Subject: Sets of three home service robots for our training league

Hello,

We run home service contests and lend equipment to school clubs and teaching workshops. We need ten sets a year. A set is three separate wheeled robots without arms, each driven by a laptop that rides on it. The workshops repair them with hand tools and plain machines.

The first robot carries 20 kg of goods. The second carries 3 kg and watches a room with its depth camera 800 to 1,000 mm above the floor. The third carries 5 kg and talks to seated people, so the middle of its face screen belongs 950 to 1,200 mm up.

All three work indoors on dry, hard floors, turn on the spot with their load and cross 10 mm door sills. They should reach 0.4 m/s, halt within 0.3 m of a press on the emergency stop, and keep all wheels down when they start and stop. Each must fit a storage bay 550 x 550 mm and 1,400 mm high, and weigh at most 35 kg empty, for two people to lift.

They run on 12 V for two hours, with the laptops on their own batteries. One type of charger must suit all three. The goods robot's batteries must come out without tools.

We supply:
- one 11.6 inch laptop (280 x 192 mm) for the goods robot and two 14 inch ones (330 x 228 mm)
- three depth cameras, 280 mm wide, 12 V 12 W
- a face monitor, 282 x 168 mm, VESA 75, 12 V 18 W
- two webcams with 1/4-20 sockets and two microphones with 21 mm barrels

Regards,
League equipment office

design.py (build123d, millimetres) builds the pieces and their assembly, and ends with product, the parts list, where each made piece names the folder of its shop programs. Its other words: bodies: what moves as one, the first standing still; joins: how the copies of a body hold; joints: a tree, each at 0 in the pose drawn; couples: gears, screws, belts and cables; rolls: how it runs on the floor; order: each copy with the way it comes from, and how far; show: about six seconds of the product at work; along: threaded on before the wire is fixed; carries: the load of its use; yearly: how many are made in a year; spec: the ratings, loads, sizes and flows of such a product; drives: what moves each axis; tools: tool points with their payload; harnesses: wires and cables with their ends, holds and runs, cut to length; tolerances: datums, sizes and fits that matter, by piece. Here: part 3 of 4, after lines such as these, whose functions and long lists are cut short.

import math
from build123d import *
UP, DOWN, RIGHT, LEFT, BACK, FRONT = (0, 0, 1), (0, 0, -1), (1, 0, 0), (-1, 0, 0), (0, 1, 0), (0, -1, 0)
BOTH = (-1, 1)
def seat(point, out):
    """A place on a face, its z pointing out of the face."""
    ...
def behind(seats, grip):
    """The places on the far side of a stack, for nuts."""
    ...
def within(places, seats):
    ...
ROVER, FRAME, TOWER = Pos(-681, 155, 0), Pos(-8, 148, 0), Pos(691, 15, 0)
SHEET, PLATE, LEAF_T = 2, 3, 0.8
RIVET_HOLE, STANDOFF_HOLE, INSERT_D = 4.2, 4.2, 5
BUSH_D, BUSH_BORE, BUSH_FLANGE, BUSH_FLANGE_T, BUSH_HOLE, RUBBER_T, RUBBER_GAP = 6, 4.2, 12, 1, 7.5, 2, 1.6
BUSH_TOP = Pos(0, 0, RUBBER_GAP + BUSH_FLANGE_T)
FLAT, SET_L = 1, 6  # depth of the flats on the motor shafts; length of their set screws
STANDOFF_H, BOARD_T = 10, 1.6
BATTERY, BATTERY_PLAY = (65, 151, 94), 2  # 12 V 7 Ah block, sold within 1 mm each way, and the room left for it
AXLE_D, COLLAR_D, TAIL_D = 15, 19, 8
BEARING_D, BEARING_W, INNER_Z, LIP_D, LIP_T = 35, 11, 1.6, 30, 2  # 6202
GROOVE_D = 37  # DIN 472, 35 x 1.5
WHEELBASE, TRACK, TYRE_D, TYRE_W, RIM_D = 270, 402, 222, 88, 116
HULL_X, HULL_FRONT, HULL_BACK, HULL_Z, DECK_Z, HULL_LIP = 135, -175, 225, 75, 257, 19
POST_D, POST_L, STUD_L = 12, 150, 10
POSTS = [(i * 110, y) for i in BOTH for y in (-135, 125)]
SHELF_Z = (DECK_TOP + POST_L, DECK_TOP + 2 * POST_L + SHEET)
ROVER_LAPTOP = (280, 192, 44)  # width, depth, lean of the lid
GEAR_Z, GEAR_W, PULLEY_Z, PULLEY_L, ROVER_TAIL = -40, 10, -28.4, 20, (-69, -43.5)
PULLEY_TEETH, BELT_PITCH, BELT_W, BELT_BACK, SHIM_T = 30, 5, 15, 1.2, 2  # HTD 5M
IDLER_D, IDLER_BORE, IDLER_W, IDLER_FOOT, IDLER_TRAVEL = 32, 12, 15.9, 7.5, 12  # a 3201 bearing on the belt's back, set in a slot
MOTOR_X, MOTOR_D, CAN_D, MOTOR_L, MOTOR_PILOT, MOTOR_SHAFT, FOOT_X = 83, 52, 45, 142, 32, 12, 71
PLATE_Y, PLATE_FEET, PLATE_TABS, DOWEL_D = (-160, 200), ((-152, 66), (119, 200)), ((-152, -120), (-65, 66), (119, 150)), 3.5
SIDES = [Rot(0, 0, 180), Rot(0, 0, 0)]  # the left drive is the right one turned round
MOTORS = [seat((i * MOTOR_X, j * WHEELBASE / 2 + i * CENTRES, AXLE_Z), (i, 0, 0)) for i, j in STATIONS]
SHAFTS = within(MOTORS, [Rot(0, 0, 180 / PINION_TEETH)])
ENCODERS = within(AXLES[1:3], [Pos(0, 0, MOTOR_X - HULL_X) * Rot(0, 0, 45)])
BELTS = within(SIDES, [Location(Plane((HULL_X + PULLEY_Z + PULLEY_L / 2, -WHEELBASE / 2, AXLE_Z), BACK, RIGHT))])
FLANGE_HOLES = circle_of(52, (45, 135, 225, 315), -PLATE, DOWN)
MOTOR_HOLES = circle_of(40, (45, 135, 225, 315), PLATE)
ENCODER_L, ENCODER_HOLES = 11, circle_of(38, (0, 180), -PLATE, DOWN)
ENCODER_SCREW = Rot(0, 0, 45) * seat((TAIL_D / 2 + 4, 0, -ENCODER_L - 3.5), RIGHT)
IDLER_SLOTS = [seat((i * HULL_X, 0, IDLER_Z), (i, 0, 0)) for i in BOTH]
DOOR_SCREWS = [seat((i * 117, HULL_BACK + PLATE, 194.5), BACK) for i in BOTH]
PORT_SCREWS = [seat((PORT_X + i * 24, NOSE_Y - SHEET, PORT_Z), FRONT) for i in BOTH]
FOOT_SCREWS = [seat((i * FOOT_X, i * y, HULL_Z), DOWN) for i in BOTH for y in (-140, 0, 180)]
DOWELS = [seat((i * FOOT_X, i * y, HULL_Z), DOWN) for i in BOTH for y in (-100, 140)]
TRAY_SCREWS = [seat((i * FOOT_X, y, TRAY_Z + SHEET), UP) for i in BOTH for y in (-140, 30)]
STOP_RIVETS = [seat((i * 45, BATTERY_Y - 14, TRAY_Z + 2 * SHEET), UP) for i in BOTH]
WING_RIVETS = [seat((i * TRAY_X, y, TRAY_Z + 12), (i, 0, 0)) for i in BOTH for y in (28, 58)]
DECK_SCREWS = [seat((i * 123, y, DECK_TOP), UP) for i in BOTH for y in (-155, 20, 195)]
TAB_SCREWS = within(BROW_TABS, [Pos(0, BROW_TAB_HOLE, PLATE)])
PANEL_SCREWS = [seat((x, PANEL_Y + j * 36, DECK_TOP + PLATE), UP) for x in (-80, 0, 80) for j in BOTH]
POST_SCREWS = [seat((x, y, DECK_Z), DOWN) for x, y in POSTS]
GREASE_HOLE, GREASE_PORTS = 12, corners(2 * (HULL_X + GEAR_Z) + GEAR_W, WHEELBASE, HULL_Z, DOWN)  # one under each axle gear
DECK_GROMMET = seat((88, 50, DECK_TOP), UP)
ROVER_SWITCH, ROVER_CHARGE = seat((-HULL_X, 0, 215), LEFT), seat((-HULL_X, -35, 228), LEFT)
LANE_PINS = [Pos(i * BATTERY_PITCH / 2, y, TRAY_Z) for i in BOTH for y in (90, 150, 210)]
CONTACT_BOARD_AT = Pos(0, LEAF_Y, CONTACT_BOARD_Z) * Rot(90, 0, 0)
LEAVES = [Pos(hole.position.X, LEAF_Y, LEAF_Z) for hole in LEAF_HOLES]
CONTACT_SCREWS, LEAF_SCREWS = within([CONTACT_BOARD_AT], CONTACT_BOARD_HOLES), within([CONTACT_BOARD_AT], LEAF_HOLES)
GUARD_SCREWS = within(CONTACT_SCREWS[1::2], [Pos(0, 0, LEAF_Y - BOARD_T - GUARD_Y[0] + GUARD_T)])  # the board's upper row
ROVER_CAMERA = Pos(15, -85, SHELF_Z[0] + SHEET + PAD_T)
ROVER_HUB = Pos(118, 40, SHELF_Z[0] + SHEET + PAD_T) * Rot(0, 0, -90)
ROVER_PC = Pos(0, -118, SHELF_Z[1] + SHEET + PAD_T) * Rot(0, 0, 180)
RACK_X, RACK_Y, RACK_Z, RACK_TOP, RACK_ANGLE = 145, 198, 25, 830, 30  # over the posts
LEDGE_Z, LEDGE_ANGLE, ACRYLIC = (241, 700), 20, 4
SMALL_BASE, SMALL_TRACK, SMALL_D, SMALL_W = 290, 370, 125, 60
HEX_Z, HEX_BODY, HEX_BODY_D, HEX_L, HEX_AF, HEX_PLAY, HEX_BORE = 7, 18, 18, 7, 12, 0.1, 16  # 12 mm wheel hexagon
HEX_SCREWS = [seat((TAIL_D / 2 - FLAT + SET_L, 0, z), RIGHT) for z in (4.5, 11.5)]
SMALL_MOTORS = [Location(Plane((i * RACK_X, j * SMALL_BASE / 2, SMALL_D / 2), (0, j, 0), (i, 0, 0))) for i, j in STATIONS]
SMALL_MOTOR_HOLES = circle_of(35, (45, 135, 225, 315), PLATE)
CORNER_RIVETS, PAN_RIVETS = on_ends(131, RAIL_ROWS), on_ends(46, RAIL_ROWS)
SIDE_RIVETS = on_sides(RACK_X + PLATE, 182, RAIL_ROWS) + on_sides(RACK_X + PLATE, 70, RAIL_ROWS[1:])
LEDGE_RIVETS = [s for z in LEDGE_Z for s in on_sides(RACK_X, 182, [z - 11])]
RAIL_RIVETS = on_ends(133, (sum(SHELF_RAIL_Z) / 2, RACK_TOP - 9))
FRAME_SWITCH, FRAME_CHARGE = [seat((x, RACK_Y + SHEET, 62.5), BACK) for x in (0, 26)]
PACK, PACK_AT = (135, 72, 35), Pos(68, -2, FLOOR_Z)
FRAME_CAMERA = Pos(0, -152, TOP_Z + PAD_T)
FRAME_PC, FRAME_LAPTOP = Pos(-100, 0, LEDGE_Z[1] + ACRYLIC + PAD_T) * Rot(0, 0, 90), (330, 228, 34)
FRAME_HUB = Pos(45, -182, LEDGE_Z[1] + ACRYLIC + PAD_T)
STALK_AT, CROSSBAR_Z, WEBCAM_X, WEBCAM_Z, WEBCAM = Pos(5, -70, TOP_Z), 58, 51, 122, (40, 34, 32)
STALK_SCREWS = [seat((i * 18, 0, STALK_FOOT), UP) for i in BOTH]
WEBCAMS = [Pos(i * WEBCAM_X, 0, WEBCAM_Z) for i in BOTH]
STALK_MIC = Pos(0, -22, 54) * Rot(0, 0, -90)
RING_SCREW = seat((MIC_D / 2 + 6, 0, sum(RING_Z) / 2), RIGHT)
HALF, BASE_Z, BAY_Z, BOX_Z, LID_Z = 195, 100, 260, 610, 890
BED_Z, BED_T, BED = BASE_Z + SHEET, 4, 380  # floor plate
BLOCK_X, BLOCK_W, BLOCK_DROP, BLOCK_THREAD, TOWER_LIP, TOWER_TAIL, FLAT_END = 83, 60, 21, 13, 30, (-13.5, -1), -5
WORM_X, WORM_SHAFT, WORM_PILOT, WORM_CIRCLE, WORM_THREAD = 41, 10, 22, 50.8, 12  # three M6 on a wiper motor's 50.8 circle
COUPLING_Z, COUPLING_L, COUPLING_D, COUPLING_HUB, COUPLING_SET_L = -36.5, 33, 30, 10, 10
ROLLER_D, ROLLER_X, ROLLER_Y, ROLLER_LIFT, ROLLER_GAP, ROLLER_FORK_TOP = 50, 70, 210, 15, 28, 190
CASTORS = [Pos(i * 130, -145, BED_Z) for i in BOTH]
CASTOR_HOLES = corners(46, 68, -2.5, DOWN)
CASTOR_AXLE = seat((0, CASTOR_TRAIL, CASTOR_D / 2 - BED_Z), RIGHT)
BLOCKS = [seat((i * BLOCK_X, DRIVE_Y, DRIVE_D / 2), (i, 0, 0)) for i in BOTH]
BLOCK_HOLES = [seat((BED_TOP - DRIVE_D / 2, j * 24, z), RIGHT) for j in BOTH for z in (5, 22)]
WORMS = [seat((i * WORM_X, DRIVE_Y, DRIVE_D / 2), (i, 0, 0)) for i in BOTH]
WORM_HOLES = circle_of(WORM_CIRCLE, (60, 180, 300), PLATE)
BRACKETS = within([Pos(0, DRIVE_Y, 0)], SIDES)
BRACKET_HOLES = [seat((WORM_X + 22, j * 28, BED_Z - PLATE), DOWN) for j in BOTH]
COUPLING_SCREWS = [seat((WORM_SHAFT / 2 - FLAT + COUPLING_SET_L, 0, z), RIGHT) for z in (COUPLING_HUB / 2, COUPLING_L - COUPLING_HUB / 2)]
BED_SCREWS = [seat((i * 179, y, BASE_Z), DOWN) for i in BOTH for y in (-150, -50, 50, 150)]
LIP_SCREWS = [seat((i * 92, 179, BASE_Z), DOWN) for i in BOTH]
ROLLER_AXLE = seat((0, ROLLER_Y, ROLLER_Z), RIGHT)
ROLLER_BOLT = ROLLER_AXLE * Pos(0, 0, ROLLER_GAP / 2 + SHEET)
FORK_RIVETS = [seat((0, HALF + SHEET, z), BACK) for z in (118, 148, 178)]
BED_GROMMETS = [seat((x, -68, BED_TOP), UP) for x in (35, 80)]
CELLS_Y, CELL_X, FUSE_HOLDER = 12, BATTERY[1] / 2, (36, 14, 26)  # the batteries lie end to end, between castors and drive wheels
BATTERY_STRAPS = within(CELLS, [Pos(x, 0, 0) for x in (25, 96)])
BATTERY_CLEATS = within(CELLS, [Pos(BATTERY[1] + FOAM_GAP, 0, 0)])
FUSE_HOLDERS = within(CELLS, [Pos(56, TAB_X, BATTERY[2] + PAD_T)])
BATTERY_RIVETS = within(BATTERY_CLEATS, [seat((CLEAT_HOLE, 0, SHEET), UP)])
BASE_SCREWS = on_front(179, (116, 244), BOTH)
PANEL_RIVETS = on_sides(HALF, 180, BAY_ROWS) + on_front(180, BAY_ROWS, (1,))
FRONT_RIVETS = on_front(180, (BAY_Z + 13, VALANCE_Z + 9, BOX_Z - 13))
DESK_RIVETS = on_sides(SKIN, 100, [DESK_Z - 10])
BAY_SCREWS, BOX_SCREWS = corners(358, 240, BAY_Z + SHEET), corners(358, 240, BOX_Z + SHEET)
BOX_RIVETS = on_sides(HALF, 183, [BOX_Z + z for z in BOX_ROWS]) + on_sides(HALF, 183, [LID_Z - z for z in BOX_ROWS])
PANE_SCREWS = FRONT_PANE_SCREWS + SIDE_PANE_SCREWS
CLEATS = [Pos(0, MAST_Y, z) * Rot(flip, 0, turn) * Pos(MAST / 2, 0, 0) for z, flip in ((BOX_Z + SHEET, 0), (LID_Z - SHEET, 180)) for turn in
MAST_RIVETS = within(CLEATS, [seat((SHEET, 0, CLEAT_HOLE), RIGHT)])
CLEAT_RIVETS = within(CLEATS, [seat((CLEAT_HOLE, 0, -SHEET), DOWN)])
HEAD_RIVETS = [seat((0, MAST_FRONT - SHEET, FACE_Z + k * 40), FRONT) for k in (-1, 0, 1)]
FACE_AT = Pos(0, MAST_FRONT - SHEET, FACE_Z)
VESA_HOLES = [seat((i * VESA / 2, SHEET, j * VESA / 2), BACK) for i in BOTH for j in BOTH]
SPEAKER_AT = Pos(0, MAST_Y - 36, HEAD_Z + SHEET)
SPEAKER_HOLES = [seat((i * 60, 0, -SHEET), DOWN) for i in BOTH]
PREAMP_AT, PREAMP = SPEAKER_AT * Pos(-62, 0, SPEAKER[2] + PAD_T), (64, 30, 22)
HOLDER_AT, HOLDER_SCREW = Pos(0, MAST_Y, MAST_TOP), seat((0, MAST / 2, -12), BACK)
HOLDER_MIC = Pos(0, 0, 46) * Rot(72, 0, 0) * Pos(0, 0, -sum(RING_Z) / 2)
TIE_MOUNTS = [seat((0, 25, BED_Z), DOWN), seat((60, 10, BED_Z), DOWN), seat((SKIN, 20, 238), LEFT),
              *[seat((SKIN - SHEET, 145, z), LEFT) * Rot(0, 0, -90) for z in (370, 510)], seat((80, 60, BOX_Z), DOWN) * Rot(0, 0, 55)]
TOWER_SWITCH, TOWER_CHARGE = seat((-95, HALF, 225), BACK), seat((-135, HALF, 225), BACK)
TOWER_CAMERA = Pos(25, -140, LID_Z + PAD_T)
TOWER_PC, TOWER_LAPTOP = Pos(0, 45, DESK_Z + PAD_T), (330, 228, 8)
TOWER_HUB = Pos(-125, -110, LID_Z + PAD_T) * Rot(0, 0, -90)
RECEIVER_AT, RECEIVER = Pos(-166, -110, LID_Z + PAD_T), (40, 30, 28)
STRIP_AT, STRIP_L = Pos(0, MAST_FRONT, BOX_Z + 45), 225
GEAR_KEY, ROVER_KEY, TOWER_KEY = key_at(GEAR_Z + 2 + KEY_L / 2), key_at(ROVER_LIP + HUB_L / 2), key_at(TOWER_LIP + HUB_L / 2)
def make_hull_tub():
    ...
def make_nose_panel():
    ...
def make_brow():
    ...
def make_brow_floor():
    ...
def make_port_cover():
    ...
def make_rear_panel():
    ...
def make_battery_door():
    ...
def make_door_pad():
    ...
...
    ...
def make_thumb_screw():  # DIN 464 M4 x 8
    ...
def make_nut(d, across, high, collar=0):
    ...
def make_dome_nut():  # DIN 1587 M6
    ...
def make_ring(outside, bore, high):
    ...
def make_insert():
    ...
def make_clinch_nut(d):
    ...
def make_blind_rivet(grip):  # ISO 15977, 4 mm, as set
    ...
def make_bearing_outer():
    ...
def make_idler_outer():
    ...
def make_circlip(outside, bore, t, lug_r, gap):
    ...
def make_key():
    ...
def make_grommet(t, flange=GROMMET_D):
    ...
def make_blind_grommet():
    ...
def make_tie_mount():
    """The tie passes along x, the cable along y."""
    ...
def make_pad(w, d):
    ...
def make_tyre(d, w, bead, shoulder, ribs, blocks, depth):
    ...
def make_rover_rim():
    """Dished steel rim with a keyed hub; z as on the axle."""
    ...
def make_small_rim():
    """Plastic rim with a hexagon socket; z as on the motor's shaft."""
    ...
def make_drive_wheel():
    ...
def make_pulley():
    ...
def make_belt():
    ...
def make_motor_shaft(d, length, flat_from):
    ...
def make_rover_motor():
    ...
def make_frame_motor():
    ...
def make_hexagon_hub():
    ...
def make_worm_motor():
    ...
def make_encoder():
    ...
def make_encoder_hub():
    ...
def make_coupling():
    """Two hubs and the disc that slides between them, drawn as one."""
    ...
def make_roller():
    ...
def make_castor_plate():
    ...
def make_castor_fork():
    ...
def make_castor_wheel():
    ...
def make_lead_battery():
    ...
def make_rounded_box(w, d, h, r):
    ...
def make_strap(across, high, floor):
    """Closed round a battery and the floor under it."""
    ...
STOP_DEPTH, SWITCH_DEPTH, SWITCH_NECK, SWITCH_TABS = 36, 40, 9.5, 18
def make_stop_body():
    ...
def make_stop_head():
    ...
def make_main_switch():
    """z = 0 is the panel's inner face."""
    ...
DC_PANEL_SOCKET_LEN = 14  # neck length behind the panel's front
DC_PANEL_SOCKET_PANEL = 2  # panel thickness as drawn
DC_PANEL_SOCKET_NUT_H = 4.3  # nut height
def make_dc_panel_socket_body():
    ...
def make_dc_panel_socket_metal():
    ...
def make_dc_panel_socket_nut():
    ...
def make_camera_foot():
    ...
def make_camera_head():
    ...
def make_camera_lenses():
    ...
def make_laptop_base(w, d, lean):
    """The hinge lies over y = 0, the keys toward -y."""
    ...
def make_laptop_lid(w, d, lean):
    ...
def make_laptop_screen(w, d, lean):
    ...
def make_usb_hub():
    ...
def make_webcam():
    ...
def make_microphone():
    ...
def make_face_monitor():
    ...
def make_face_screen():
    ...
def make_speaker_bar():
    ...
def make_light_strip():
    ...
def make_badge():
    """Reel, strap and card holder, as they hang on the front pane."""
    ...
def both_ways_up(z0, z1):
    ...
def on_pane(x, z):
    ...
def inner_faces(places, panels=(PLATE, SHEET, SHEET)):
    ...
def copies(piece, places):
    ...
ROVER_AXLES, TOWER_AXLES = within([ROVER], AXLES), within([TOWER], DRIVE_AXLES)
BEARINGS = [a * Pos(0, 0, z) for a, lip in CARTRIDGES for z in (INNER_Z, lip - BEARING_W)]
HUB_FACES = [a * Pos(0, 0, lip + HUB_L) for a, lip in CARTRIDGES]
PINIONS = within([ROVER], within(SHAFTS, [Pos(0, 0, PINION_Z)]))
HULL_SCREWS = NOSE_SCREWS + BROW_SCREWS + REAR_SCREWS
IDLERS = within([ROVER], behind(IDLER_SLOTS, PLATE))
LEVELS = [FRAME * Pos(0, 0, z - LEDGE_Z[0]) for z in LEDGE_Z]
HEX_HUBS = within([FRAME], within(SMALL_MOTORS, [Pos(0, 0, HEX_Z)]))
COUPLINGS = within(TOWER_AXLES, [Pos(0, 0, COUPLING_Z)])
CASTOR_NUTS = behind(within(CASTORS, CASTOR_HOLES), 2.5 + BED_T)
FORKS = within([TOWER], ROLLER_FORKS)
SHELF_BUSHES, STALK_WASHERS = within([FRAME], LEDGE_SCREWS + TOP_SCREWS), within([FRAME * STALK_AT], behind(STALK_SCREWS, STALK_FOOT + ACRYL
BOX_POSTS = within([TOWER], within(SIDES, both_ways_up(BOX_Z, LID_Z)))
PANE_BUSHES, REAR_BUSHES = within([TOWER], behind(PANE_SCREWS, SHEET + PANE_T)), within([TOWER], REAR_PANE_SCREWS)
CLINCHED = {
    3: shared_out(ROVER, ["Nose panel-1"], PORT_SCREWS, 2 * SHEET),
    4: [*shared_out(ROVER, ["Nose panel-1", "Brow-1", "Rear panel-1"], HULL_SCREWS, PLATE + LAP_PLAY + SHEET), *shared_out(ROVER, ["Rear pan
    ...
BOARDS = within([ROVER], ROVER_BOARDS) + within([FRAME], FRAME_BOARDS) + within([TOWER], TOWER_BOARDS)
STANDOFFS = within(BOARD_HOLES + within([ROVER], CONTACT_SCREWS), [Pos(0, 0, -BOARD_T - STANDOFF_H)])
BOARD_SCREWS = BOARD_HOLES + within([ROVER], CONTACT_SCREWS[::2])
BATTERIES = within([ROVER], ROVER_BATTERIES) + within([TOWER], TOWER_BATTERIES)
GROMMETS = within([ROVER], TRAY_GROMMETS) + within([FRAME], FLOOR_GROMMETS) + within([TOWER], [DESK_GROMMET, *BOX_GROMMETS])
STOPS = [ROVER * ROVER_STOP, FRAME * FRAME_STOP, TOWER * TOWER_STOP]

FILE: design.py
SWITCHES = [ROVER * ROVER_SWITCH, FRAME * FRAME_SWITCH, TOWER * TOWER_SWITCH]
CHARGERS = [ROVER * ROVER_CHARGE, FRAME * FRAME_CHARGE, TOWER * TOWER_CHARGE]
CAMERAS = [ROVER * ROVER_CAMERA, FRAME * FRAME_CAMERA, TOWER * TOWER_CAMERA]
LAPTOPS = [ROVER * ROVER_PC, FRAME * FRAME_PC, TOWER * TOWER_PC]
LAPTOP_PADS = within(LAPTOPS, [Pos(i * 110, -100, 0) for i in BOTH])
HUBS = [ROVER * ROVER_HUB, FRAME * FRAME_HUB, TOWER * TOWER_HUB]
MICROPHONES = [FRAME * STALK_AT * STALK_MIC, TOWER * HOLDER_AT * HOLDER_MIC]
INSERTS = within(MICROPHONES, [RING_SCREW * Pos(0, 0, -0.2)]) + [TOWER * HOLDER_AT * HOLDER_SCREW * Pos(0, 0, -SHEET)]

if __name__ == "__main__":
    screw = {size: make_button_screw(*size) for size in ((3, 6), (3, 8), (3, 10), (4, 8), (4, 10), (4, 12), (4, 16), (4, 20), (5, 8), (5, 10), (5, 12), (6, 12), (6, 16), (6, 40))}
    rivet, nut, set_screw, rubber_washer = make_blind_rivet(4), make_nut(4, 7, 3.2, 1.8), make_set_screw(4), make_ring(BUSH_FLANGE, BUSH_D, RUBBER_T)
    assembly = Compound(children=[
        ROVER * make_hull_tub(),  # Hull tub-1
        ROVER * make_nose_panel(),  # Nose panel-1
        ROVER * make_brow(),  # Brow-1
        ROVER * make_brow_floor(),  # Brow floor-1
        ROVER * make_rear_panel(),  # Rear panel-1
        ROVER * make_battery_door(),  # Battery door-1
        ROVER * make_port_cover(),  # Port cover-1
        ROVER * make_deck(),  # Deck-1
        ROVER * make_access_panel(),  # Access panel-1
        ROVER * make_battery_tray(),  # Battery tray-1
        ROVER * make_battery_stop(),  # Battery stop-1
        ROVER * Pos(0, HULL_BACK, DOOR_SCREWS[0].position.Z) * Rot(90, 0, 0) * make_door_pad(),  # Door pad-1
        ROVER * CONTACT_BOARD_AT * make_contact_board(),  # Contact board-1
        ROVER * make_contact_guard(),  # Contact guard-1
        *copies(screw[3, 10], within([ROVER], GUARD_SCREWS)),  # Guard screw, thread lock
        *copies(make_battery_leaf(), within([ROVER], LEAVES)),  # Battery leaf
        *copies(screw[3, 8], within([ROVER], LEAF_SCREWS)),  # Leaf screw
        *copies(make_nut(3, 5.5, 2.4, 1.6), within([ROVER], behind(LEAF_SCREWS, BOARD_T + LEAF_T))),  # Leaf nut
        *copies(make_ring(STANDOFF_HOLE, 3, STANDOFF_H), within([ROVER], LANE_PINS)),  # Lane pin
        *copies(make_motor_plate(), within([ROVER], SIDES)),  # Motor plate
        *copies(make_ring(DOWEL_D, 2, 2 * PLATE), within([ROVER], behind(DOWELS, 0))),  # Plate dowel
        *copies(make_bearing_housing(), ROVER_AXLES),  # Bearing housing
        *copies(make_rover_axle(), ROVER_AXLES),  # Rover axle
        *copies(make_axle_gear(), within(ROVER_AXLES, [Pos(0, 0, GEAR_Z)])),  # Axle gear
        *copies(make_motor_pinion(), PINIONS),  # Motor pinion
        *copies(make_shelf_post(), within([ROVER], [Pos(x, y, z - POST_L) for z in SHELF_Z for x, y in POSTS])),  # Shelf post
        ROVER * Pos(0, 0, SHELF_Z[0]) * make_camera_shelf(),  # Camera shelf-1
        ROVER * Pos(0, 0, SHELF_Z[1]) * make_top_shelf(),  # Top shelf-1
        *copies(make_tyre(TYRE_D, TYRE_W, RIM_D - 12, 24, 7, 36, 3.5), within(ROVER_AXLES, [Pos(0, 0, TRACK / 2 - HULL_X)])),  # Rover tyre
        *copies(make_rover_rim(), ROVER_AXLES),  # Rover rim
        *copies(make_pulley(), within(ROVER_AXLES, [Pos(0, 0, PULLEY_Z)])),  # Pulley
        *copies(make_ring(21, AXLE_D + 0.1, SHIM_T), within(ROVER_AXLES, [Pos(0, 0, INNER_Z - SHIM_T)])),  # Shim ring
        *copies(make_idler_stub(), IDLERS),  # Idler stub
        *copies(make_ring(18, IDLER_BORE, IDLER_W), within(IDLERS, [Pos(0, 0, IDLER_FOOT)])),  # Idler inner ring
        *copies(make_idler_outer(), within(IDLERS, [Pos(0, 0, IDLER_FOOT)])),  # Idler outer ring
        *copies(make_circlip(15, IDLER_GROOVE, 1, 7.9, 2.6), within(IDLERS, [Pos(0, 0, IDLER_CLIP_Z + 0.05)])),  # Idler circlip
        *copies(make_ring(25, 6.4, 1.5), within([ROVER], IDLER_SLOTS)),  # Idler washer
        *copies(screw[6, 12], within(within([ROVER], IDLER_SLOTS), [Pos(0, 0, 1.5)])),  # Idler screw, thread lock
        *copies(make_belt(), within([ROVER], BELTS)),  # Timing belt
        *copies(make_rover_motor(), within([ROVER], MOTORS)),  # Rover motor
        *copies(make_motor_shaft(MOTOR_SHAFT, 22, 5), within([ROVER], SHAFTS)),  # Rover motor shaft
        *copies(make_encoder(), within([ROVER], ENCODERS)),  # Encoder
        *copies(make_encoder_hub(), within([ROVER], ENCODERS)),  # Encoder hub
        *copies(make_set_screw(3, 4), within([ROVER], within(ENCODERS, [ENCODER_SCREW]))),  # Encoder set screw, thread lock
        *copies(make_circlip(18.5, CLIP_GROOVE, 1, 9.3, 3.3), within(ROVER_AXLES, [Pos(0, 0, CLIP_Z - 1.05)])),  # Shaft circlip
        *copies(make_key(), within(ROVER_AXLES, [GEAR_KEY])),  # Gear key
        *copies(make_set_screw(5), within(PINIONS, [PINION_SCREW])),  # Pinion set screw, thread lock
        *copies(screw[4, 10], within(ROVER_AXLES, FLANGE_HOLES)),  # Housing screw, thread lock
        *copies(screw[5, 10], within([ROVER], within(MOTORS, MOTOR_HOLES))),  # Rover motor screw, thread lock
        *copies(screw[3, 6], within([ROVER], within(ENCODERS, ENCODER_HOLES))),  # Encoder screw
        *copies(screw[4, 8], within([ROVER], HULL_SCREWS)),  # Hull screw, thread lock
        *copies(screw[3, 6], within([ROVER], PORT_SCREWS)),  # Port screw
        *copies(screw[4, 8], within([ROVER], FOOT_SCREWS)),  # Motor plate screw, thread lock
        *copies(screw[4, 8], within([ROVER], TRAY_SCREWS)),  # Tray screw, thread lock
        *copies(rivet, within([ROVER], STOP_RIVETS + WING_RIVETS)),  # Stop rivet
        *copies(screw[4, 8], within([ROVER], DECK_SCREWS + TAB_SCREWS)),  # Deck screw, thread lock
        *copies(screw[4, 8], within([ROVER], PANEL_SCREWS)),  # Access screw
        *copies(screw[6, 12], within([ROVER], POST_SCREWS)),  # Post screw, thread lock
        *copies(make_thumb_screw(), within([ROVER], DOOR_SCREWS)),  # Door screw
        *copies(make_ring(12, 6.4, 1.6), within([ROVER], [Pos(x, y, SHELF_Z[1] + SHEET) for x, y in POSTS])),  # Post washer
        *copies(make_dome_nut(), within([ROVER], [Pos(x, y, SHELF_Z[1] + SHEET + 1.6) for x, y in POSTS])),  # Dome nut

        ROVER * DECK_GROMMET * make_grommet(PLATE),  # Deck grommet-1
        *copies(make_blind_grommet(), within([ROVER], GREASE_PORTS)),  # Grease plug
        *copies(make_rack_post_left(), within([FRAME], SIDES)),  # Rack post left
        *copies(make_rack_post_right(), within([FRAME], SIDES)),  # Rack post right
        *copies(make_top_rail(), within([FRAME], SIDES)),  # Top rail
        *copies(make_motor_rail(), within([FRAME], SIDES)),  # Motor rail
        *copies(make_shelf_rail(), within([FRAME], SIDES)),  # Shelf rail
        FRAME * make_front_rail(),  # Front rail-1
        FRAME * make_switch_rail(),  # Switch rail-1
        FRAME * make_rack_floor(),  # Rack floor-1
        FRAME * make_belly_strap(),  # Belly strap-1
        *copies(make_ledge(), within(LEVELS, SIDES)),  # Ledge
        *copies(make_clear_shelf(), LEVELS),  # Clear shelf
        FRAME * make_top_plate(),  # Top plate-1
        *copies(make_hexagon_hub(), HEX_HUBS),  # Hexagon hub
        FRAME * STALK_AT * make_sensor_stalk(),  # Sensor stalk-1
        *copies(make_tyre(SMALL_D, SMALL_W, 72, 13, 5, 16, 2.5), within(within([FRAME], SMALL_MOTORS), [Pos(0, 0, SMALL_TRACK / 2 - RACK_X)])),  # Frame tyre
        *copies(make_small_rim(), within([FRAME], SMALL_MOTORS)),  # Frame rim
        *copies(make_frame_motor(), within([FRAME], SMALL_MOTORS)),  # Frame motor
        *copies(make_motor_shaft(TAIL_D, 22, 7), within([FRAME], SMALL_MOTORS)),  # Frame motor shaft
        *copies(screw[4, 8], within([FRAME], within(SMALL_MOTORS, SMALL_MOTOR_HOLES))),  # Frame motor screw, thread lock
        *copies(set_screw, within(HEX_HUBS, HEX_SCREWS)),  # Hub set screw, thread lock
        *copies(screw[4, 10], within(HEX_HUBS, [Pos(0, 0, HEX_BODY + HEX_L + 4)])),  # Rim screw, thread lock
        *copies(rivet, within([FRAME], PAN_RIVETS + CORNER_RIVETS)),  # End rivet
        *copies(make_blind_rivet(5), within([FRAME], SIDE_RIVETS)),  # Side rivet
        *copies(rivet, within([FRAME], LEDGE_RIVETS)),  # Ledge rivet
        *copies(rivet, within([FRAME], RAIL_RIVETS)),  # Rail rivet
        *copies(make_shelf_bush(), SHELF_BUSHES),  # Shelf bush
        *copies(rubber_washer, SHELF_BUSHES),  # Shelf washer
        *copies(screw[4, 16], within(SHELF_BUSHES, [BUSH_TOP])),  # Shelf screw
        *copies(nut, behind(SHELF_BUSHES, ACRYLIC + SHEET)),  # Shelf nut
        *copies(make_ring(16, 4.3, 1.2), STALK_WASHERS),  # Stalk washer
        *copies(screw[4, 20], within(STALK_WASHERS, [Pos(0, 0, 1.2)])),  # Stalk screw
        *copies(nut, within([FRAME * STALK_AT], STALK_SCREWS)),  # Stalk nut
        FRAME * PACK_AT * make_rounded_box(*PACK, 3),  # Battery pack-1
        FRAME * PACK_AT * make_strap(*PACK[1:], SHEET),  # Pack strap-1
        *copies(make_webcam(), within([FRAME * STALK_AT], WEBCAMS)),  # Webcam
        *copies(make_button_screw(6.35, 9.5), within([FRAME * STALK_AT], behind(WEBCAMS, 4))),  # Tripod screw
        TOWER * make_base_floor(),  # Base floor-1
        *copies(make_base_side(), within([TOWER], SIDES)),  # Base side
        TOWER * make_laptop_shelf(),  # Laptop shelf-1
        TOWER * make_base_front(),  # Base front-1
        TOWER * make_base_back(),  # Base back-1
        TOWER * make_light_box_floor(),  # Light box floor-1
        TOWER * make_light_box_lid(),  # Light box lid-1
        *copies(make_bearing_block(), within([TOWER], BLOCKS)),  # Bearing block
        *copies(make_tower_axle(), TOWER_AXLES),  # Tower axle
        *copies(make_motor_bracket(), within([TOWER], BRACKETS)),  # Motor bracket
        *copies(make_strap(BATTERY[0], BATTERY[2], BED_T), within([TOWER], BATTERY_STRAPS)),  # Battery strap
        *copies(make_rounded_box(*FUSE_HOLDER, 1), within([TOWER], FUSE_HOLDERS)),  # Battery fuse
        *copies(make_roller_fork(), FORKS),  # Roller fork
        *copies(rivet, within(FORKS, FORK_RIVETS)),  # Fork rivet
        *copies(make_roller(), within(FORKS, [ROLLER_AXLE])),  # Anti-tip roller
        *copies(make_ring(10, 6.2, ROLLER_GAP), within(FORKS, [ROLLER_AXLE * Pos(0, 0, -ROLLER_GAP / 2)])),  # Roller sleeve
        *copies(screw[6, 40], within(FORKS, [ROLLER_BOLT])),  # Roller screw
        *copies(make_nut(6, 10, 5.2, 1.8), within(FORKS, behind([ROLLER_BOLT], ROLLER_GAP + 2 * SHEET))),  # Roller nut
        TOWER * make_valance(),  # Valance-1
        TOWER * make_head_bracket(),  # Head bracket-1
        *copies(make_clamp_pad(), within(within([TOWER], BATTERY_CLEATS), [seat((0, 0, 13), LEFT)])),  # Clamp pad
        TOWER * make_bay_post_left(),  # Bay post left-1
        TOWER * make_bay_post_right(),  # Bay post right-1
        TOWER * make_mast(),  # Mast-1
        *copies(make_bay_post_rear(), within([TOWER], [Rot(0, 0, 90), Rot(0, 0, 0)])),  # Bay post rear
        *copies(make_bay_panel(), within([TOWER], SIDES + [Rot(0, 0, 90)])),  # Bay panel
        *copies(make_bay_rail(), within([TOWER], both_ways_up(BAY_Z, BOX_Z))),  # Bay rail
        *copies(make_light_box_post(), BOX_POSTS[:2]),  # Light box post
        *copies(make_light_box_front_post(), BOX_POSTS[2:]),  # Light box front post
        TOWER * make_front_pane(),  # Front pane-1
        *copies(make_side_pane(), within([TOWER], within(both_ways_up(BOX_Z, LID_Z), SIDES))),  # Side pane
        *copies(make_rear_pane(), within([TOWER], both_ways_up(BOX_Z, LID_Z))),  # Rear pane
        *copies(make_angle_cleat(), within([TOWER], CLEATS + BATTERY_CLEATS)),  # Angle cleat
        TOWER * HOLDER_AT * make_microphone_holder(),  # Microphone holder-1
        on_pane(6, 811) * make_large_sign(),  # Large sign-1
        on_pane(-92, 657) * make_wide_sign(),  # Wide sign-1
        on_pane(120, 655) * make_small_sign(),  # Small sign-1
        on_pane(136, 870) * make_badge(),  # Badge-1
        *copies(make_drive_wheel(), TOWER_AXLES),  # Drive wheel
        *copies(make_worm_motor(), within([TOWER], WORMS)),  # Worm motor
        *copies(make_motor_shaft(WORM_SHAFT, 15, 4), within(TOWER_AXLES, [Pos(0, 0, WORM_X - BLOCK_X)])),  # Worm motor shaft
        *copies(make_coupling(), COUPLINGS),  # Coupling
        *copies(make_set_screw(5, COUPLING_SET_L), within(COUPLINGS, COUPLING_SCREWS)),  # Coupling set screw, thread lock
        *copies(make_castor_plate(), within([TOWER], CASTORS)),  # Castor plate
        *copies(make_castor_fork(), within([TOWER], CASTORS)),  # Castor fork
        *copies(make_castor_wheel(), within([TOWER], within(CASTORS, [CASTOR_AXLE]))),  # Castor wheel
        *copies(screw[6, 16], within([TOWER], within(CASTORS, CASTOR_HOLES))),  # Castor screw
        *copies(make_nut(6, 10, 5.2, 1.8), within([TOWER], CASTOR_NUTS)),  # Castor nut
        *copies(screw[5, 12], within([TOWER], within(BLOCKS, BLOCK_HOLES))),  # Block screw, thread lock
        *copies(screw[6, 12], within([TOWER], within(WORMS, WORM_HOLES))),  # Worm motor screw, thread lock
        *copies(screw[5, 10], within([TOWER], within(BRACKETS, BRACKET_HOLES))),  # Bracket screw, thread lock
        *copies(screw[5, 8], within([TOWER], BED_SCREWS + LIP_SCREWS)),  # Floor screw, thread lock
        *copies(screw[4, 8], within([TOWER], BASE_SCREWS)),  # Base screw
        *copies(rivet, within([TOWER], DESK_RIVETS)),  # Shelf rivet
        *copies(rivet, within([TOWER], PANEL_RIVETS + FRONT_RIVETS)),  # Bay rivet
        *copies(rivet, within([TOWER], BOX_RIVETS)),  # Box rivet
        *copies(rivet, within([TOWER], MAST_RIVETS)),  # Mast rivet
        *copies(rivet, within([TOWER], CLEAT_RIVETS)),  # Cleat rivet
        *copies(rivet, within([TOWER], HEAD_RIVETS)),  # Head rivet
        *copies(make_blind_rivet(SHEET + BED_T), within([TOWER], BATTERY_RIVETS)),  # Battery cleat rivet
        *copies(screw[4, 8], within([TOWER], BAY_SCREWS + BOX_SCREWS)),  # Stack screw, thread lock
        *copies(make_pane_bush(), PANE_BUSHES + REAR_BUSHES),  # Pane bush
        *copies(rubber_washer, PANE_BUSHES + REAR_BUSHES),  # Pane washer
        *copies(screw[4, 12], within(REAR_BUSHES, [BUSH_TOP])),  # Rear pane screw
        *copies(screw[4, 16], within([TOWER], PANE_SCREWS)),  # Pane screw
        *copies(nut, within(PANE_BUSHES, [BUSH_TOP])),  # Pane nut
        *copies(screw[4, 8], within([TOWER * FACE_AT], VESA_HOLES)),  # Monitor screw
        *copies(screw[3, 8], within([TOWER * SPEAKER_AT], SPEAKER_HOLES)),  # Speaker screw
        TOWER * HOLDER_AT * HOLDER_SCREW * screw[4, 8],  # Holder screw-1
        *copies(make_grommet(BED_T, 35), within([TOWER], BED_GROMMETS)),  # Floor grommet
        *copies(make_tie_mount(), within([TOWER], TIE_MOUNTS)),  # Tie mount
        TOWER * FACE_AT * make_face_monitor(),  # Face monitor-1
        TOWER * FACE_AT * make_face_screen(),  # Face screen-1
        TOWER * SPEAKER_AT * make_speaker_bar(),  # Speaker bar-1
        TOWER * PREAMP_AT * make_rounded_box(*PREAMP, 8),  # Sound adapter-1
        TOWER * RECEIVER_AT * make_rounded_box(*RECEIVER, 4),  # Gamepad receiver-1
        TOWER * STRIP_AT * make_light_strip(),  # Light strip-1
        *copies(make_clinch_nut(3), [place for _, place in CLINCHED[3]]),  # M3 clinch nut
        *copies(make_clinch_nut(4), [place for _, place in CLINCHED[4]]),  # M4 clinch nut
        *copies(make_clinch_nut(5), [place for _, place in CLINCHED[5]]),  # M5 clinch nut
        *copies(make_ring(21.4, AXLE_D, BEARING_W), BEARINGS),  # Bearing inner ring
        *copies(make_bearing_outer(), BEARINGS),  # Bearing outer ring
        *copies(make_circlip(GROOVE_D, 31, 1.5, 15.2, 6.8), within(ROVER_AXLES + TOWER_AXLES, [Pos(0, 0, 0)])),  # Bore circlip
        *copies(make_key(), within(ROVER_AXLES, [ROVER_KEY]) + within(TOWER_AXLES, [TOWER_KEY])),  # Wheel key
        *copies(make_ring(25, 6.4, 1.5), HUB_FACES),  # Wheel washer
        *copies(screw[6, 12], within(HUB_FACES, [Pos(0, 0, 1.5)])),  # Wheel screw, thread lock
        BOARDS[0] * make_motor_board(),  # Motor board-1
        BOARDS[2] * make_small_motor_board(),  # Small motor board-1
        BOARDS[4] * make_tower_motor_board(),  # Tower motor board-1
        *copies(make_controller_board(), BOARDS[1::2]),  # Controller board
        *copies(make_ring(STANDOFF_HOLE, 3, STANDOFF_H), STANDOFFS),  # Standoff
        *copies(screw[3, 6], BOARD_SCREWS),  # Board screw
        *copies(make_lead_battery(), BATTERIES),  # Lead battery
        *copies(make_grommet(SHEET), GROMMETS),  # Grommet
        *copies(make_stop_body(), STOPS),  # Stop button body
        *copies(make_stop_head(), STOPS),  # Stop button head
        *copies(make_ring(29, 22, 6), behind(inner_faces(STOPS, (PLATE, ACRYLIC, SHEET)), 0)),  # Stop button nut
        *copies(make_main_switch(), inner_faces(SWITCHES)[::2]),  # Main switch
        inner_faces(SWITCHES)[1] * make_main_switch(),  # Small main switch-1
        *copies(make_nut(SWITCH_NECK, 14, 3), SWITCHES),  # Main switch nut
        *copies(make_dc_panel_socket_body(), CHARGERS),  # Charge socket
        *copies(make_dc_panel_socket_metal(), CHARGERS),  # Charge socket contacts
        *copies(make_dc_panel_socket_nut(), within(inner_faces(CHARGERS), [Pos(0, 0, DC_PANEL_SOCKET_PANEL)])),  # Charge socket nut
        *copies(make_camera_foot(), CAMERAS[::2]),  # Black camera foot
        *copies(make_camera_head(), CAMERAS[::2]),  # Black camera head
        CAMERAS[1] * make_camera_foot(),  # White camera foot-1
        CAMERAS[1] * make_camera_head(),  # White camera head-1
        *copies(make_camera_lenses(), CAMERAS),  # Camera lenses
        *copies(make_pad(60, 60), CAMERAS),  # Camera pad
        ROVER * ROVER_PC * make_laptop_base(*ROVER_LAPTOP),  # Rover laptop base-1
        ROVER * ROVER_PC * make_laptop_lid(*ROVER_LAPTOP),  # Rover laptop lid-1
        ROVER * ROVER_PC * make_laptop_screen(*ROVER_LAPTOP),  # Rover laptop screen-1
        FRAME * FRAME_PC * make_laptop_base(*FRAME_LAPTOP),  # Frame laptop base-1
        FRAME * FRAME_PC * make_laptop_lid(*FRAME_LAPTOP),  # Frame laptop lid-1
        FRAME * FRAME_PC * make_laptop_screen(*FRAME_LAPTOP),  # Frame laptop screen-1
        TOWER * TOWER_PC * make_laptop_base(*TOWER_LAPTOP),  # Tower laptop base-1
        TOWER * TOWER_PC * make_laptop_lid(*TOWER_LAPTOP),  # Tower laptop lid-1
        TOWER * TOWER_PC * make_laptop_screen(*TOWER_LAPTOP),  # Tower laptop screen-1
        *copies(make_pad(50, 100), LAPTOP_PADS),  # Laptop pad
        *copies(make_pad(36, 12), HUBS + within([TOWER], [PREAMP_AT, RECEIVER_AT, *FUSE_HOLDERS])),  # Device pad
        HUBS[0] * make_usb_hub(),  # Black USB hub-1
        *copies(make_usb_hub(), HUBS[1:]),  # White USB hub
        MICROPHONES[0] * make_microphone(),  # USB microphone-1
        MICROPHONES[1] * make_microphone(),  # Shotgun microphone-1
        *copies(make_insert(), INSERTS),  # Brass insert
        *copies(set_screw, within(MICROPHONES, [RING_SCREW])),  # Microphone set screw
    ])


# ---------------------------------------------------------------- bill of pieces
AL_SHEET, AL_BAR, AL_SECTION, C45, BRONZE = "aluminium 5052-H32", "aluminium 6061-T6", "aluminium 6063-T6", "steel C45", "phosphor bronze"
RED, ORANGE, BLACK, BARE, TINTED = "#a51e16 paint", "#e2571b paint", "#232323 paint", "aluminium", "translucent #c01c08"
PITCH = {3: 0.5, 4: 0.7, 5: 0.8, 6: 1, 6.35: 1.27}


def made(folder, material, finish, **more):
    return {"folder": folder, "material": material, "finish": finish, **more}


def standard(name):
    return {"bought": name}


def unit(name, material, finish, grams, threads=None, **more):
    return {"bought": name, "material": material, "finish": finish, "grams": grams, **({"threads": threads} if threads else {}), **more}


def at(place, *point):
    return [round(v, 3) for v in (place * Pos(*point)).position]


def way(place, direction=UP):
    return [round(b - a, 4) for a, b in zip(place.position, (place * Pos(*direction)).position)]


def tapped(d, seats, under, depth):
    return [{"male": False, "d": d, "pitch": PITCH[d], "from": at(s, 0, 0, -under), "to": at(s, 0, 0, -under - depth)} for s in seats]


def stud(d, pitch, z0, z1):
    return [{"male": True, "d": d, "pitch": pitch, "from": [0, 0, z0], "to": [0, 0, z1]}]


def nut_thread(d, pitch, high, z=0):
    return [{"male": False, "d": d, "pitch": pitch, "from": [0, 0, z], "to": [0, 0, z + high]}]


def grommet(t):
    return unit(f"rubber grommet for a 30 mm hole, 30 x 24, {t} mm panel", "rubber", "black rubber", 4.5, flexible=True)


# Rover with its 20 kg turns on the spot with 5.8 N m a wheel at a friction of 0.8. Its pinions press sideways with 265 N at rated torque and 405 N at peak.
PLANETARY = "planetary gear motor 52 mm, 12 V 5.5 A, 59:1, 105 rpm unloaded, 4.2 N m, shaft 12 mm in twin ball bearings for 450 N side load, with suppression capacitors"
SMALL_PLANETARY = "planetary gear motor 42 mm, 12 V 2 A, 71:1, 76 rpm unloaded, 1.8 N m, shaft 8 mm in twin ball bearings for 300 N side load, Hall encoder, with suppression capacitors"
# Tower's castors mount a 13 mm sill with a push of 108 N, 4.1 N m a wheel (5 with its 5 kg), where the tyres grip with 122 N.
# With the whole loaded robot on the drive wheels a tyre skids at 8.9 N m, half of the stall torque that the gearbox is built for.
WORM = "worm gear motor, wiper type, 12 V 6.5 A, 62:1, 64 rpm unloaded, 4.5 N m (gearbox for 18 N m at stall), 52 mm motor, shaft 10 mm, Hall encoder, with suppression capacitors"
ENCODER = "optical hollow-shaft encoder 30 mm, 2048 pulses, 5 V, bore 8, with its own bearings and a spring tether"
IDLER = "double-row ball bearing 3201-2RS, 12 x 32 x 15.9"
ROVER_WHEEL = "pneumatic wheel 222 x 88, block tread, steel rim, bore 15, keyway"
FRAME_WHEEL = "all-terrain wheel 125 x 60, rubber tyre on a plastic rim, 12 mm hexagon"
CASTOR = "swivel castor, top plate 84 x 62, 75 x 32 rubber, 60 kg"
ROLLER = "castor wheel 50 x 22, rubber on a nylon centre, with axle sleeve 10 x 28 for M6, 40 kg"
STOP = "emergency stop button 22 mm, 30 mm head, twist release, NC contact in its barrel, solder tabs"
SWITCH = "push-on push-off switch and thermal circuit breaker (resettable fuse) {} A 28 V DC, 3/8 inch neck, 6.3 mm tabs"
CHARGE = "DC barrel socket, panel 5.5 x 2.5, M12, 24 V 5 A"
CAMERA = "Kinect depth camera 12 V 12 W with microphones, tilt gear motor and tilt angle sensor (accelerometer)"
SMALL_PC, LARGE_PC = "laptop computer 11.6 inch", "laptop computer 14 inch"
MONITOR = "tablet monitor 11.6 inch, 12 V 18 W, in a VESA 75 dock with a supply lead, USB for data"
USB_HUB = "USB 3 hub, 5 ports, with lead"
RIVET = unit("blind rivet ISO 15977 4 x 8, aluminium, grip 3 to 5", "aluminium AlMg3.5", BARE, 0.7, set=True)
KEY = unit("parallel key DIN6885 A 5 x 5 x 25, steel C45", C45, "bright steel", 4.7)
SET_SCREW = standard("ISO4026 M4x6")
RUBBER_WASHER = unit("flat rubber washer 6 x 12 x 2, EPDM 60 Shore A", "rubber EPDM", "black rubber", 0.2)

PIECES = {
    "Hull tub": made("hull_tub", AL_SHEET, RED),
    "Nose panel": made("nose_panel", AL_SHEET, RED),
    "Brow": made("brow", AL_SHEET, RED),
    "Brow floor": made("brow_floor", AL_SHEET, RED),
    "Rear panel": made("rear_panel", AL_SHEET, RED),
    "Battery door": made("battery_door", AL_SHEET, RED),
    "Port cover": made("port_cover", AL_SHEET, BLACK),
    "Deck": made("deck", AL_SHEET, BLACK),
    "Access panel": made("access_panel", AL_SHEET, BLACK),
    "Battery tray": made("battery_tray", AL_SHEET, BARE),
    "Battery stop": made("battery_stop", AL_SHEET, BARE),
    "Door pad": made("door_pad", "foam", "black foam"),
    "Contact board": made("contact_board", "FR4", "green"),
    "Contact guard": made("contact_guard", "PA12", "black plastic"),
    "Guard screw, thread lock": standard("ISO7380 M3x10"),
    "Battery leaf": made("battery_leaf", BRONZE, "silver", flexible=True),
    "Leaf screw": standard("ISO7380 M3x8"),
    "Leaf nut": standard("ISO10511 M3"),
    "Lane pin": standard("STANDOFF M3x10"),
    "Motor plate": made("motor_plate", AL_SHEET, BARE),
    "Plate dowel": unit("spring pin ISO 8752 3.5 x 6", "spring steel", "blackened steel", 0.3),
    "Bearing housing": made("bearing_housing", AL_BAR, BARE),
    "Rover axle": made("rover_axle", C45, "blackened steel"),
    "Axle gear": made("axle_gear", C45, "blackened steel"),
    "Motor pinion": made("motor_pinion", C45, "blackened steel"),
    "Shelf post": made("shelf_post", AL_BAR, BARE, threads=stud(6, 1, POST_L + 2, POST_L + STUD_L) + nut_thread(6, 1, END_THREAD - 2)),
    "Camera shelf": made("camera_shelf", AL_SHEET, BARE),
    "Top shelf": made("top_shelf", AL_SHEET, BLACK),
    "Rover tyre": unit(ROVER_WHEEL, "rubber", "black rubber", 480),
    "Rover rim": unit(ROVER_WHEEL, "steel", "#e0921c paint", 380),
    "Pulley": unit("timing pulley HTD 5M, 30 teeth, 15 mm belt, bore 15, keyway", "aluminium", BARE, 93),
    "Shim ring": unit("shim ring DIN 988 15 x 21 x 2", "steel", "bright steel", 2.6),
    "Idler stub": made("idler_stub", C45, "blackened steel"),
    "Idler inner ring": unit(IDLER, "steel", "steel", 17),
    "Idler outer ring": unit(IDLER, "steel", "steel", 41),
    "Idler circlip": unit("shaft circlip DIN 471 12 x 1, groove 11.5 x 1.1", "spring steel", "blackened steel", 0.5, flexible=True),
    "Idler washer": unit("penny washer M6 x 25", "steel", "zinc steel", 5),
    "Idler screw, thread lock": standard("ISO7380 M6x12"),
    "Timing belt": unit("timing belt HTD 5M, 5 mm pitch, 15 wide, endless, 695 long, 139 teeth", "rubber", "black rubber", 35, flexible=True),
    "Rover motor": unit(PLANETARY, "steel", "zinc steel", 1180, tapped(5, MOTOR_HOLES, PLATE, 10)),
    "Rover motor shaft": unit(PLANETARY, "steel", "steel", 24),
    "Encoder": unit(ENCODER, "PC", "black plastic", 14),
    "Encoder hub": unit(ENCODER, "aluminium", BARE, 12, tapped(3, [ENCODER_SCREW], 0, 4)),
    "Encoder set screw, thread lock": standard("ISO4026 M3x4"),
    "Shaft circlip": unit("shaft circlip DIN 471 15 x 1, groove 14.3 x 1.1", "spring steel", "blackened steel", 0.7, flexible=True),
    "Gear key": KEY,
    "Pinion set screw, thread lock": standard("ISO4026 M5x6"),
    "Housing screw, thread lock": standard("ISO7380 M4x10"),
    "Rover motor screw, thread lock": standard("ISO7380 M5x10"),
    "Encoder screw": standard("ISO7380 M3x6"),
    "Hull screw, thread lock": standard("ISO7380 M4x8"),
    "Port screw": standard("ISO7380 M3x6"),
    "Motor plate screw, thread lock": standard("ISO7380 M4x8"),
    "Tray screw, thread lock": standard("ISO7380 M4x8"),
    "Stop rivet": RIVET,
    "Deck screw, thread lock": standard("ISO7380 M4x8"),
    "Access screw": standard("ISO7380 M4x8"),
    "Post screw, thread lock": standard("ISO7380 M6x12"),
    "Door screw": unit("knurled thumb screw DIN 464 M4 x 8", "steel", "zinc steel", 8, stud(4, 0.7, 0, -8)),
    "Post washer": standard("ISO7089 M6"),
    "Dome nut": standard("DIN1587 M6"),
    "Deck grommet": grommet(PLATE),
    "Grease plug": unit("rubber grommet, blind, for a 12 mm hole, 12 x 9, 3 mm panel", "rubber NBR", "black rubber", 0.7, flexible=True),
    "Rack post left": made("rack_post_left", AL_SECTION, BARE),
    "Rack post right": made("rack_post_right", AL_SECTION, BARE),
    "Top rail": made("top_rail", AL_SECTION, BARE),
    "Motor rail": made("motor_rail", AL_SHEET, BARE),
    "Shelf rail": made("shelf_rail", AL_SHEET, BARE),
    "Front rail": made("front_rail", AL_SHEET, BARE),
    "Switch rail": made("switch_rail", AL_SHEET, BARE),
    "Rack floor": made("rack_floor", AL_SHEET, BARE),
    "Belly strap": made("belly_strap", AL_SHEET, BARE),
    "Ledge": made("ledge", AL_SECTION, BARE),
    "Clear shelf": made("clear_shelf", "acrylic", "clear"),
    "Top plate": made("top_plate", "acrylic", "clear"),
    "Hexagon hub": unit("wheel adapter, bore 8 to 12 mm hexagon, brass", "brass", "brass", 36, tapped(4, HEX_SCREWS, 0, 5) + nut_thread(4, 0.7, HEX_L, HEX_BODY)),
    "Sensor stalk": made("sensor_stalk", "PA12", "black plastic"),
    "Frame tyre": unit(FRAME_WHEEL, "rubber", "black rubber", 95),
    "Frame rim": unit(FRAME_WHEEL, "PA6", "black plastic", 45),
    "Frame motor": unit(SMALL_PLANETARY, "steel", "zinc steel", 580, tapped(4, SMALL_MOTOR_HOLES, PLATE, 8)),
    "Frame motor shaft": unit(SMALL_PLANETARY, "steel", "steel", 11),
    "Frame motor screw, thread lock": standard("ISO7380 M4x8"),
    "Hub set screw, thread lock": SET_SCREW,
    "Rim screw, thread lock": standard("ISO7380 M4x10"),
    "End rivet": RIVET,
    "Side rivet": RIVET,
    "Ledge rivet": RIVET,
    "Rail rivet": RIVET,
    "Shelf bush": made("shelf_bush", AL_BAR, BARE),
    "Shelf washer": RUBBER_WASHER,
    "Shelf screw": standard("ISO7380 M4x16"),
    "Shelf nut": standard("ISO10511 M4"),
    "Stalk washer": unit("penny washer M4 x 16", "steel", "zinc steel", 1.8),
    "Stalk screw": standard("ISO7380 M4x20"),
    "Stalk nut": standard("ISO10511 M4"),
    "Battery pack": unit("LiFePO4 battery pack 12.8 V 6 Ah, charged at 14.4 V, with protection board (cell balancing, 20 A cut-off) and thermistor on that board", "PVC", "#1c2466 plastic", 620),
    "Pack strap": unit("hook-and-loop strap 20 x 300", "fabric", "black fabric", 4, flexible=True),
    "Webcam": unit("USB webcam 5 V 1 W with 1/4-20 socket", "ABS", "black plastic", 60, tapped(6.35, [seat((0, 0, 0), DOWN)], 0, 8)),
    "Tripod screw": unit("button head screw 1/4-20 UNC x 3/8", "steel", "zinc steel", 4, stud(6.35, 1.27, 0, -9.5)),
    "Base floor": made("base_floor", AL_SHEET, BLACK),
    "Base side": made("base_side", AL_SHEET, ORANGE),
    "Laptop shelf": made("laptop_shelf", AL_SHEET, BLACK),
    "Base front": made("base_front", AL_SHEET, ORANGE),
    "Base back": made("base_back", AL_SHEET, ORANGE),
    "Light box floor": made("light_box_floor", AL_SHEET, ORANGE),
    "Light box lid": made("light_box_lid", AL_SHEET, ORANGE),
    "Bearing block": made("bearing_block", AL_BAR, BARE),
    "Tower axle": made("tower_axle", C45, "blackened steel"),
    "Motor bracket": made("motor_bracket", AL_SHEET, BARE),
    "Battery strap": unit("hook-and-loop cinch strap 20 x 450", "fabric", "black fabric", 8, flexible=True),
    "Battery fuse": unit("in-line blade fuse holder with AWG16 leads and a 10 A fuse", "PVC", "black plastic", 18),
    "Roller fork": made("roller_fork", AL_SHEET, BLACK),
    "Fork rivet": RIVET,
    "Anti-tip roller": unit(ROLLER, "PA6", "dark grey rubber", 45),
    "Roller sleeve": unit(ROLLER, "steel", "zinc steel", 10),
    "Roller screw": standard("ISO7380 M6x40"),
    "Roller nut": standard("ISO7040 M6"),
    "Valance": made("valance", AL_SHEET, BARE),
    "Head bracket": made("head_bracket", AL_SHEET, BARE),
    "Clamp pad": made("clamp_pad", "foam", "black foam"),
    "Bay post left": made("bay_post_left", AL_SECTION, BARE),
    "Bay post right": made("bay_post_right", AL_SECTION, BARE),
    "Mast": made("mast", AL_SECTION, BARE),
    "Bay post rear": made("bay_post_rear", AL_SECTION, BARE),
    "Bay panel": made("bay_panel", AL_SHEET, BARE),
    "Bay rail": made("bay_rail", AL_SECTION, BARE),
    "Light box post": made("light_box_post", AL_SECTION, ORANGE),
    "Light box front post": made("light_box_front_post", AL_SECTION, ORANGE),
    "Front pane": made("front_pane", "acrylic", TINTED),
    "Side pane": made("side_pane", "acrylic", TINTED),
    "Rear pane": made("rear_pane", "acrylic", TINTED),
    "Angle cleat": made("angle_cleat", AL_SECTION, BARE),
    "Microphone holder": made("microphone_holder", "PA12", "black plastic"),
    "Large sign": made("large_sign", "card", "white card"),
    "Wide sign": made("wide_sign", "card", "white card"),
    "Small sign": made("small_sign", "card", "white card"),
    "Badge": unit("badge holder on a self-adhesive reel", "PVC", "#e07a3c plastic", 18),
    "Drive wheel": unit("drive wheel 150 x 32, rubber tread on an aluminium centre, bore 15, keyway", "aluminium", "dark grey rubber", 520),
    "Worm motor": unit(WORM, "steel", "zinc steel", 950, tapped(6, WORM_HOLES, PLATE, WORM_THREAD)),
    "Worm motor shaft": unit(WORM, "steel", "steel", 13),
    # A tyre skids at 8.9 N m at the most, and the screw holes let motor and axle stand 0.7 mm apart.
    "Coupling": unit("Oldham coupling 30 x 33, bores 10, set screws, 13 N m, 2 mm offset", "aluminium", BARE, 45, tapped(5, COUPLING_SCREWS, 0, COUPLING_SET_L - FLAT)),
    "Coupling set screw, thread lock": standard("ISO4026 M5x10"),
    "Castor plate": unit(CASTOR, "zinc steel", "zinc steel", 150),
    "Castor fork": unit(CASTOR, "zinc steel", "zinc steel", 195),
    "Castor wheel": unit(CASTOR, "rubber", "dark grey rubber", 105),
    "Castor screw": standard("ISO7380 M6x16"),
    "Castor nut": standard("ISO7040 M6"),
    "Block screw, thread lock": standard("ISO7380 M5x12"),
    "Worm motor screw, thread lock": standard("ISO7380 M6x12"),
    "Bracket screw, thread lock": standard("ISO7380 M5x10"),
    "Floor screw, thread lock": standard("ISO7380 M5x8"),
    "Base screw": standard("ISO7380 M4x8"),
    "Shelf rivet": RIVET,
    "Bay rivet": RIVET,
    "Box rivet": RIVET,
    "Mast rivet": RIVET,
    "Cleat rivet": RIVET,
    "Head rivet": RIVET,
    "Battery cleat rivet": {**RIVET, "bought": "blind rivet ISO 15977 4 x 10, aluminium, grip 5 to 6.5"},
    "Stack screw, thread lock": standard("ISO7380 M4x8"),
    "Pane bush": made("pane_bush", AL_BAR, BARE),
    "Pane washer": RUBBER_WASHER,
    "Rear pane screw": standard("ISO7380 M4x12"),
    "Pane screw": standard("ISO7380 M4x16"),
    "Pane nut": standard("ISO10511 M4"),
    "Monitor screw": standard("ISO7380 M4x8"),
    "Speaker screw": standard("ISO7380 M3x8"),
    "Holder screw": standard("ISO7380 M4x8"),
    "Floor grommet": grommet(BED_T),
    "Tie mount": unit("cable tie mount 19 x 19, self-adhesive", "PA6", "black plastic", 1),
    "Face monitor": unit(MONITOR, "ABS", "black plastic", 950, tapped(4, VESA_HOLES, SHEET, 8)),
    "Face screen": unit(MONITOR, "glass", "#eefcff plastic", 90),
    "Speaker bar": unit("USB speaker bar 5 V 2 W", "ABS", "grey plastic", 160, tapped(3, SPEAKER_HOLES, SHEET, 8)),
    "Sound adapter": unit("USB microphone preamplifier 5 V 0.5 W", "ABS", "black plastic", 45),
    "Gamepad receiver": unit("USB gamepad receiver 5 V 0.25 W, with lead", "ABS", "#b4283c plastic", 20),
    "Light strip": unit("red LED strip 12 V 3 W, self-adhesive", "silicone", "#ff2a3c plastic", 12),
    "M3 clinch nut": standard("CLINCH M3"),
    "M4 clinch nut": standard("CLINCH M4"),
    "M5 clinch nut": standard("CLINCH M5"),
    "Bearing inner ring": standard("BEARING 6202"),
    "Bearing outer ring": standard("BEARING 6202"),

    "Bore circlip": unit("bore circlip DIN 472 35 x 1.5, groove 37 x 1.6", "spring steel", "blackened steel", 3.3, flexible=True),
    "Wheel key": KEY,
    "Wheel washer": unit("penny washer M6 x 25", "steel", "zinc steel", 5),
    "Wheel screw, thread lock": standard("ISO7380 M6x12"),
    "Motor board": made("motor_board", "FR4", "green"),
    "Small motor board": made("small_motor_board", "FR4", "green"),
    "Tower motor board": made("tower_motor_board", "FR4", "green"),
    "Controller board": made("controller_board", "FR4", "green"),
    "Standoff": standard("STANDOFF M3x10"),
    "Board screw": standard("ISO7380 M3x6"),
    "Lead battery": unit("sealed lead-acid battery 12 V 7 Ah", "ABS", "black plastic", 2400),
    "Grommet": grommet(SHEET),
    "Stop button body": unit(STOP, "PA6", "black plastic", 14, stud(22, 1.5, -0.5, -13)),
    "Stop button head": unit(STOP, "PA6", "#a81424 plastic", 9),
    "Stop button nut": unit("panel nut M22 x 1.5, plastic", "PA6", "grey plastic", 4, nut_thread(22, 1.5, 6)),
    "Main switch": unit(SWITCH.format(25), "PA6", "black plastic", 29, stud(SWITCH_NECK, 0.94, 0.5, 12.5)),
    "Small main switch": unit(SWITCH.format(10), "PA6", "black plastic", 29, stud(SWITCH_NECK, 0.94, 0.5, 12.5)),
    "Main switch nut": unit("panel nut 3/8-27, brass", "brass", "nickel", 2, nut_thread(SWITCH_NECK, 0.94, 3)),
    "Charge socket": unit(CHARGE, "pa6, glass-filled", "black plastic", 2, stud(12, 1, -DC_PANEL_SOCKET_LEN, 0)),
    "Charge socket contacts": unit(CHARGE, "brass, nickel-plated", "nickel", 0.55),
    "Charge socket nut": unit(CHARGE, "brass, nickel-plated", "nickel", 2, nut_thread(12, 1, -DC_PANEL_SOCKET_NUT_H, -DC_PANEL_SOCKET_PANEL)),
    "Black camera foot": unit(CAMERA, "ABS", "black plastic", 170),
    "Black camera head": unit(CAMERA, "ABS", "black plastic", 380),
    "White camera foot": unit(CAMERA, "ABS", "white plastic", 170),
    "White camera head": unit(CAMERA, "ABS", "white plastic", 380),
    "Camera lenses": unit(CAMERA, "glass", "#20243a plastic", 4),
    "Camera pad": unit("self-adhesive hook-and-loop pad 60 x 60", "fabric", "black fabric", 4),
    "Rover laptop base": unit(SMALL_PC, "ABS", "#26262c plastic", 950),
    "Rover laptop lid": unit(SMALL_PC, "ABS", "#26262c plastic", 300),
    "Rover laptop screen": unit(SMALL_PC, "glass", "black plastic", 80),
    "Frame laptop base": unit(LARGE_PC, "ABS", "#55555a plastic", 1450),
    "Frame laptop lid": unit(LARGE_PC, "ABS", "#55555a plastic", 430),
    "Frame laptop screen": unit(LARGE_PC, "glass", "#b4b8bc plastic", 120),
    "Tower laptop base": unit(LARGE_PC, "ABS", "black plastic", 1450),
    "Tower laptop lid": unit(LARGE_PC, "ABS", "black plastic", 430),
    "Tower laptop screen": unit(LARGE_PC, "glass", "#b9a8f8 plastic", 120),
    "Laptop pad": unit("self-adhesive hook-and-loop pad 50 x 100", "fabric", "black fabric", 5),
    "Device pad": unit("self-adhesive hook-and-loop pad 36 x 12", "fabric", "black fabric", 1),
    "Black USB hub": unit(USB_HUB, "ABS", "black plastic", 45),
    "White USB hub": unit(USB_HUB, "ABS", "white plastic", 45),
    "USB microphone": unit("USB microphone, 21 mm barrel, with foam windscreen and lead", "aluminium", "#22222a plastic", 90),
    "Shotgun microphone": unit("shotgun microphone, 21 mm barrel, with foam windscreen and jack lead", "aluminium", "#22222a plastic", 90),
    "Brass insert": standard("INSERT M4x5"),
    "Microphone set screw": SET_SCREW,
}


# ---------------------------------------------------------------- what moves
def named(piece, *numbers):
    return [f"{piece}-{n}" for n in numbers]


def each(n, *pieces):
    return [f"{piece}-{n}" for piece in pieces]


def batch(n, size):
    """The numbers of the n-th set of copies."""
    return range(size * (n - 1) + 1, size * n + 1)


# Each on its own wheels:   mass   centre's height   to the front, rear support   lifts a wheel at
#   Rover                   28.0   191               170, 100                     0.52 g
#   Rover with its 20 kg    48.0   249               130, 140                     0.52 g
#   Frame                   11.9   383               135, 155                     0.35 g
#   Tower                   25.0   359               134, 107 (rollers 199)       0.30 g; its drive wheels leave the floor at 10 degrees, and it falls only past 32
# The controllers ramp starts and stops at 0.15 g.
BODIES, JOINTS, COUPLES, DRIVES, WHEELS = {"chassis": ["Hull tub-1", "Rack floor-1", "Base floor-1"]}, [], [], [], []


def hinge(name, members, point, axis=RIGHT, on="chassis", **more):
    BODIES[name] = members
    JOINTS.append({"name": name, "type": "hinge", "on": on, "moves": name, "at": point, "axis": axis, **more})


def axle_set(n):
    return each(n, "Wheel key", "Wheel washer", "Wheel screw, thread lock") + named("Bearing inner ring", *batch(n, 2))


CORNER_NAMES = ("left front", "left rear", "right front", "right rear")
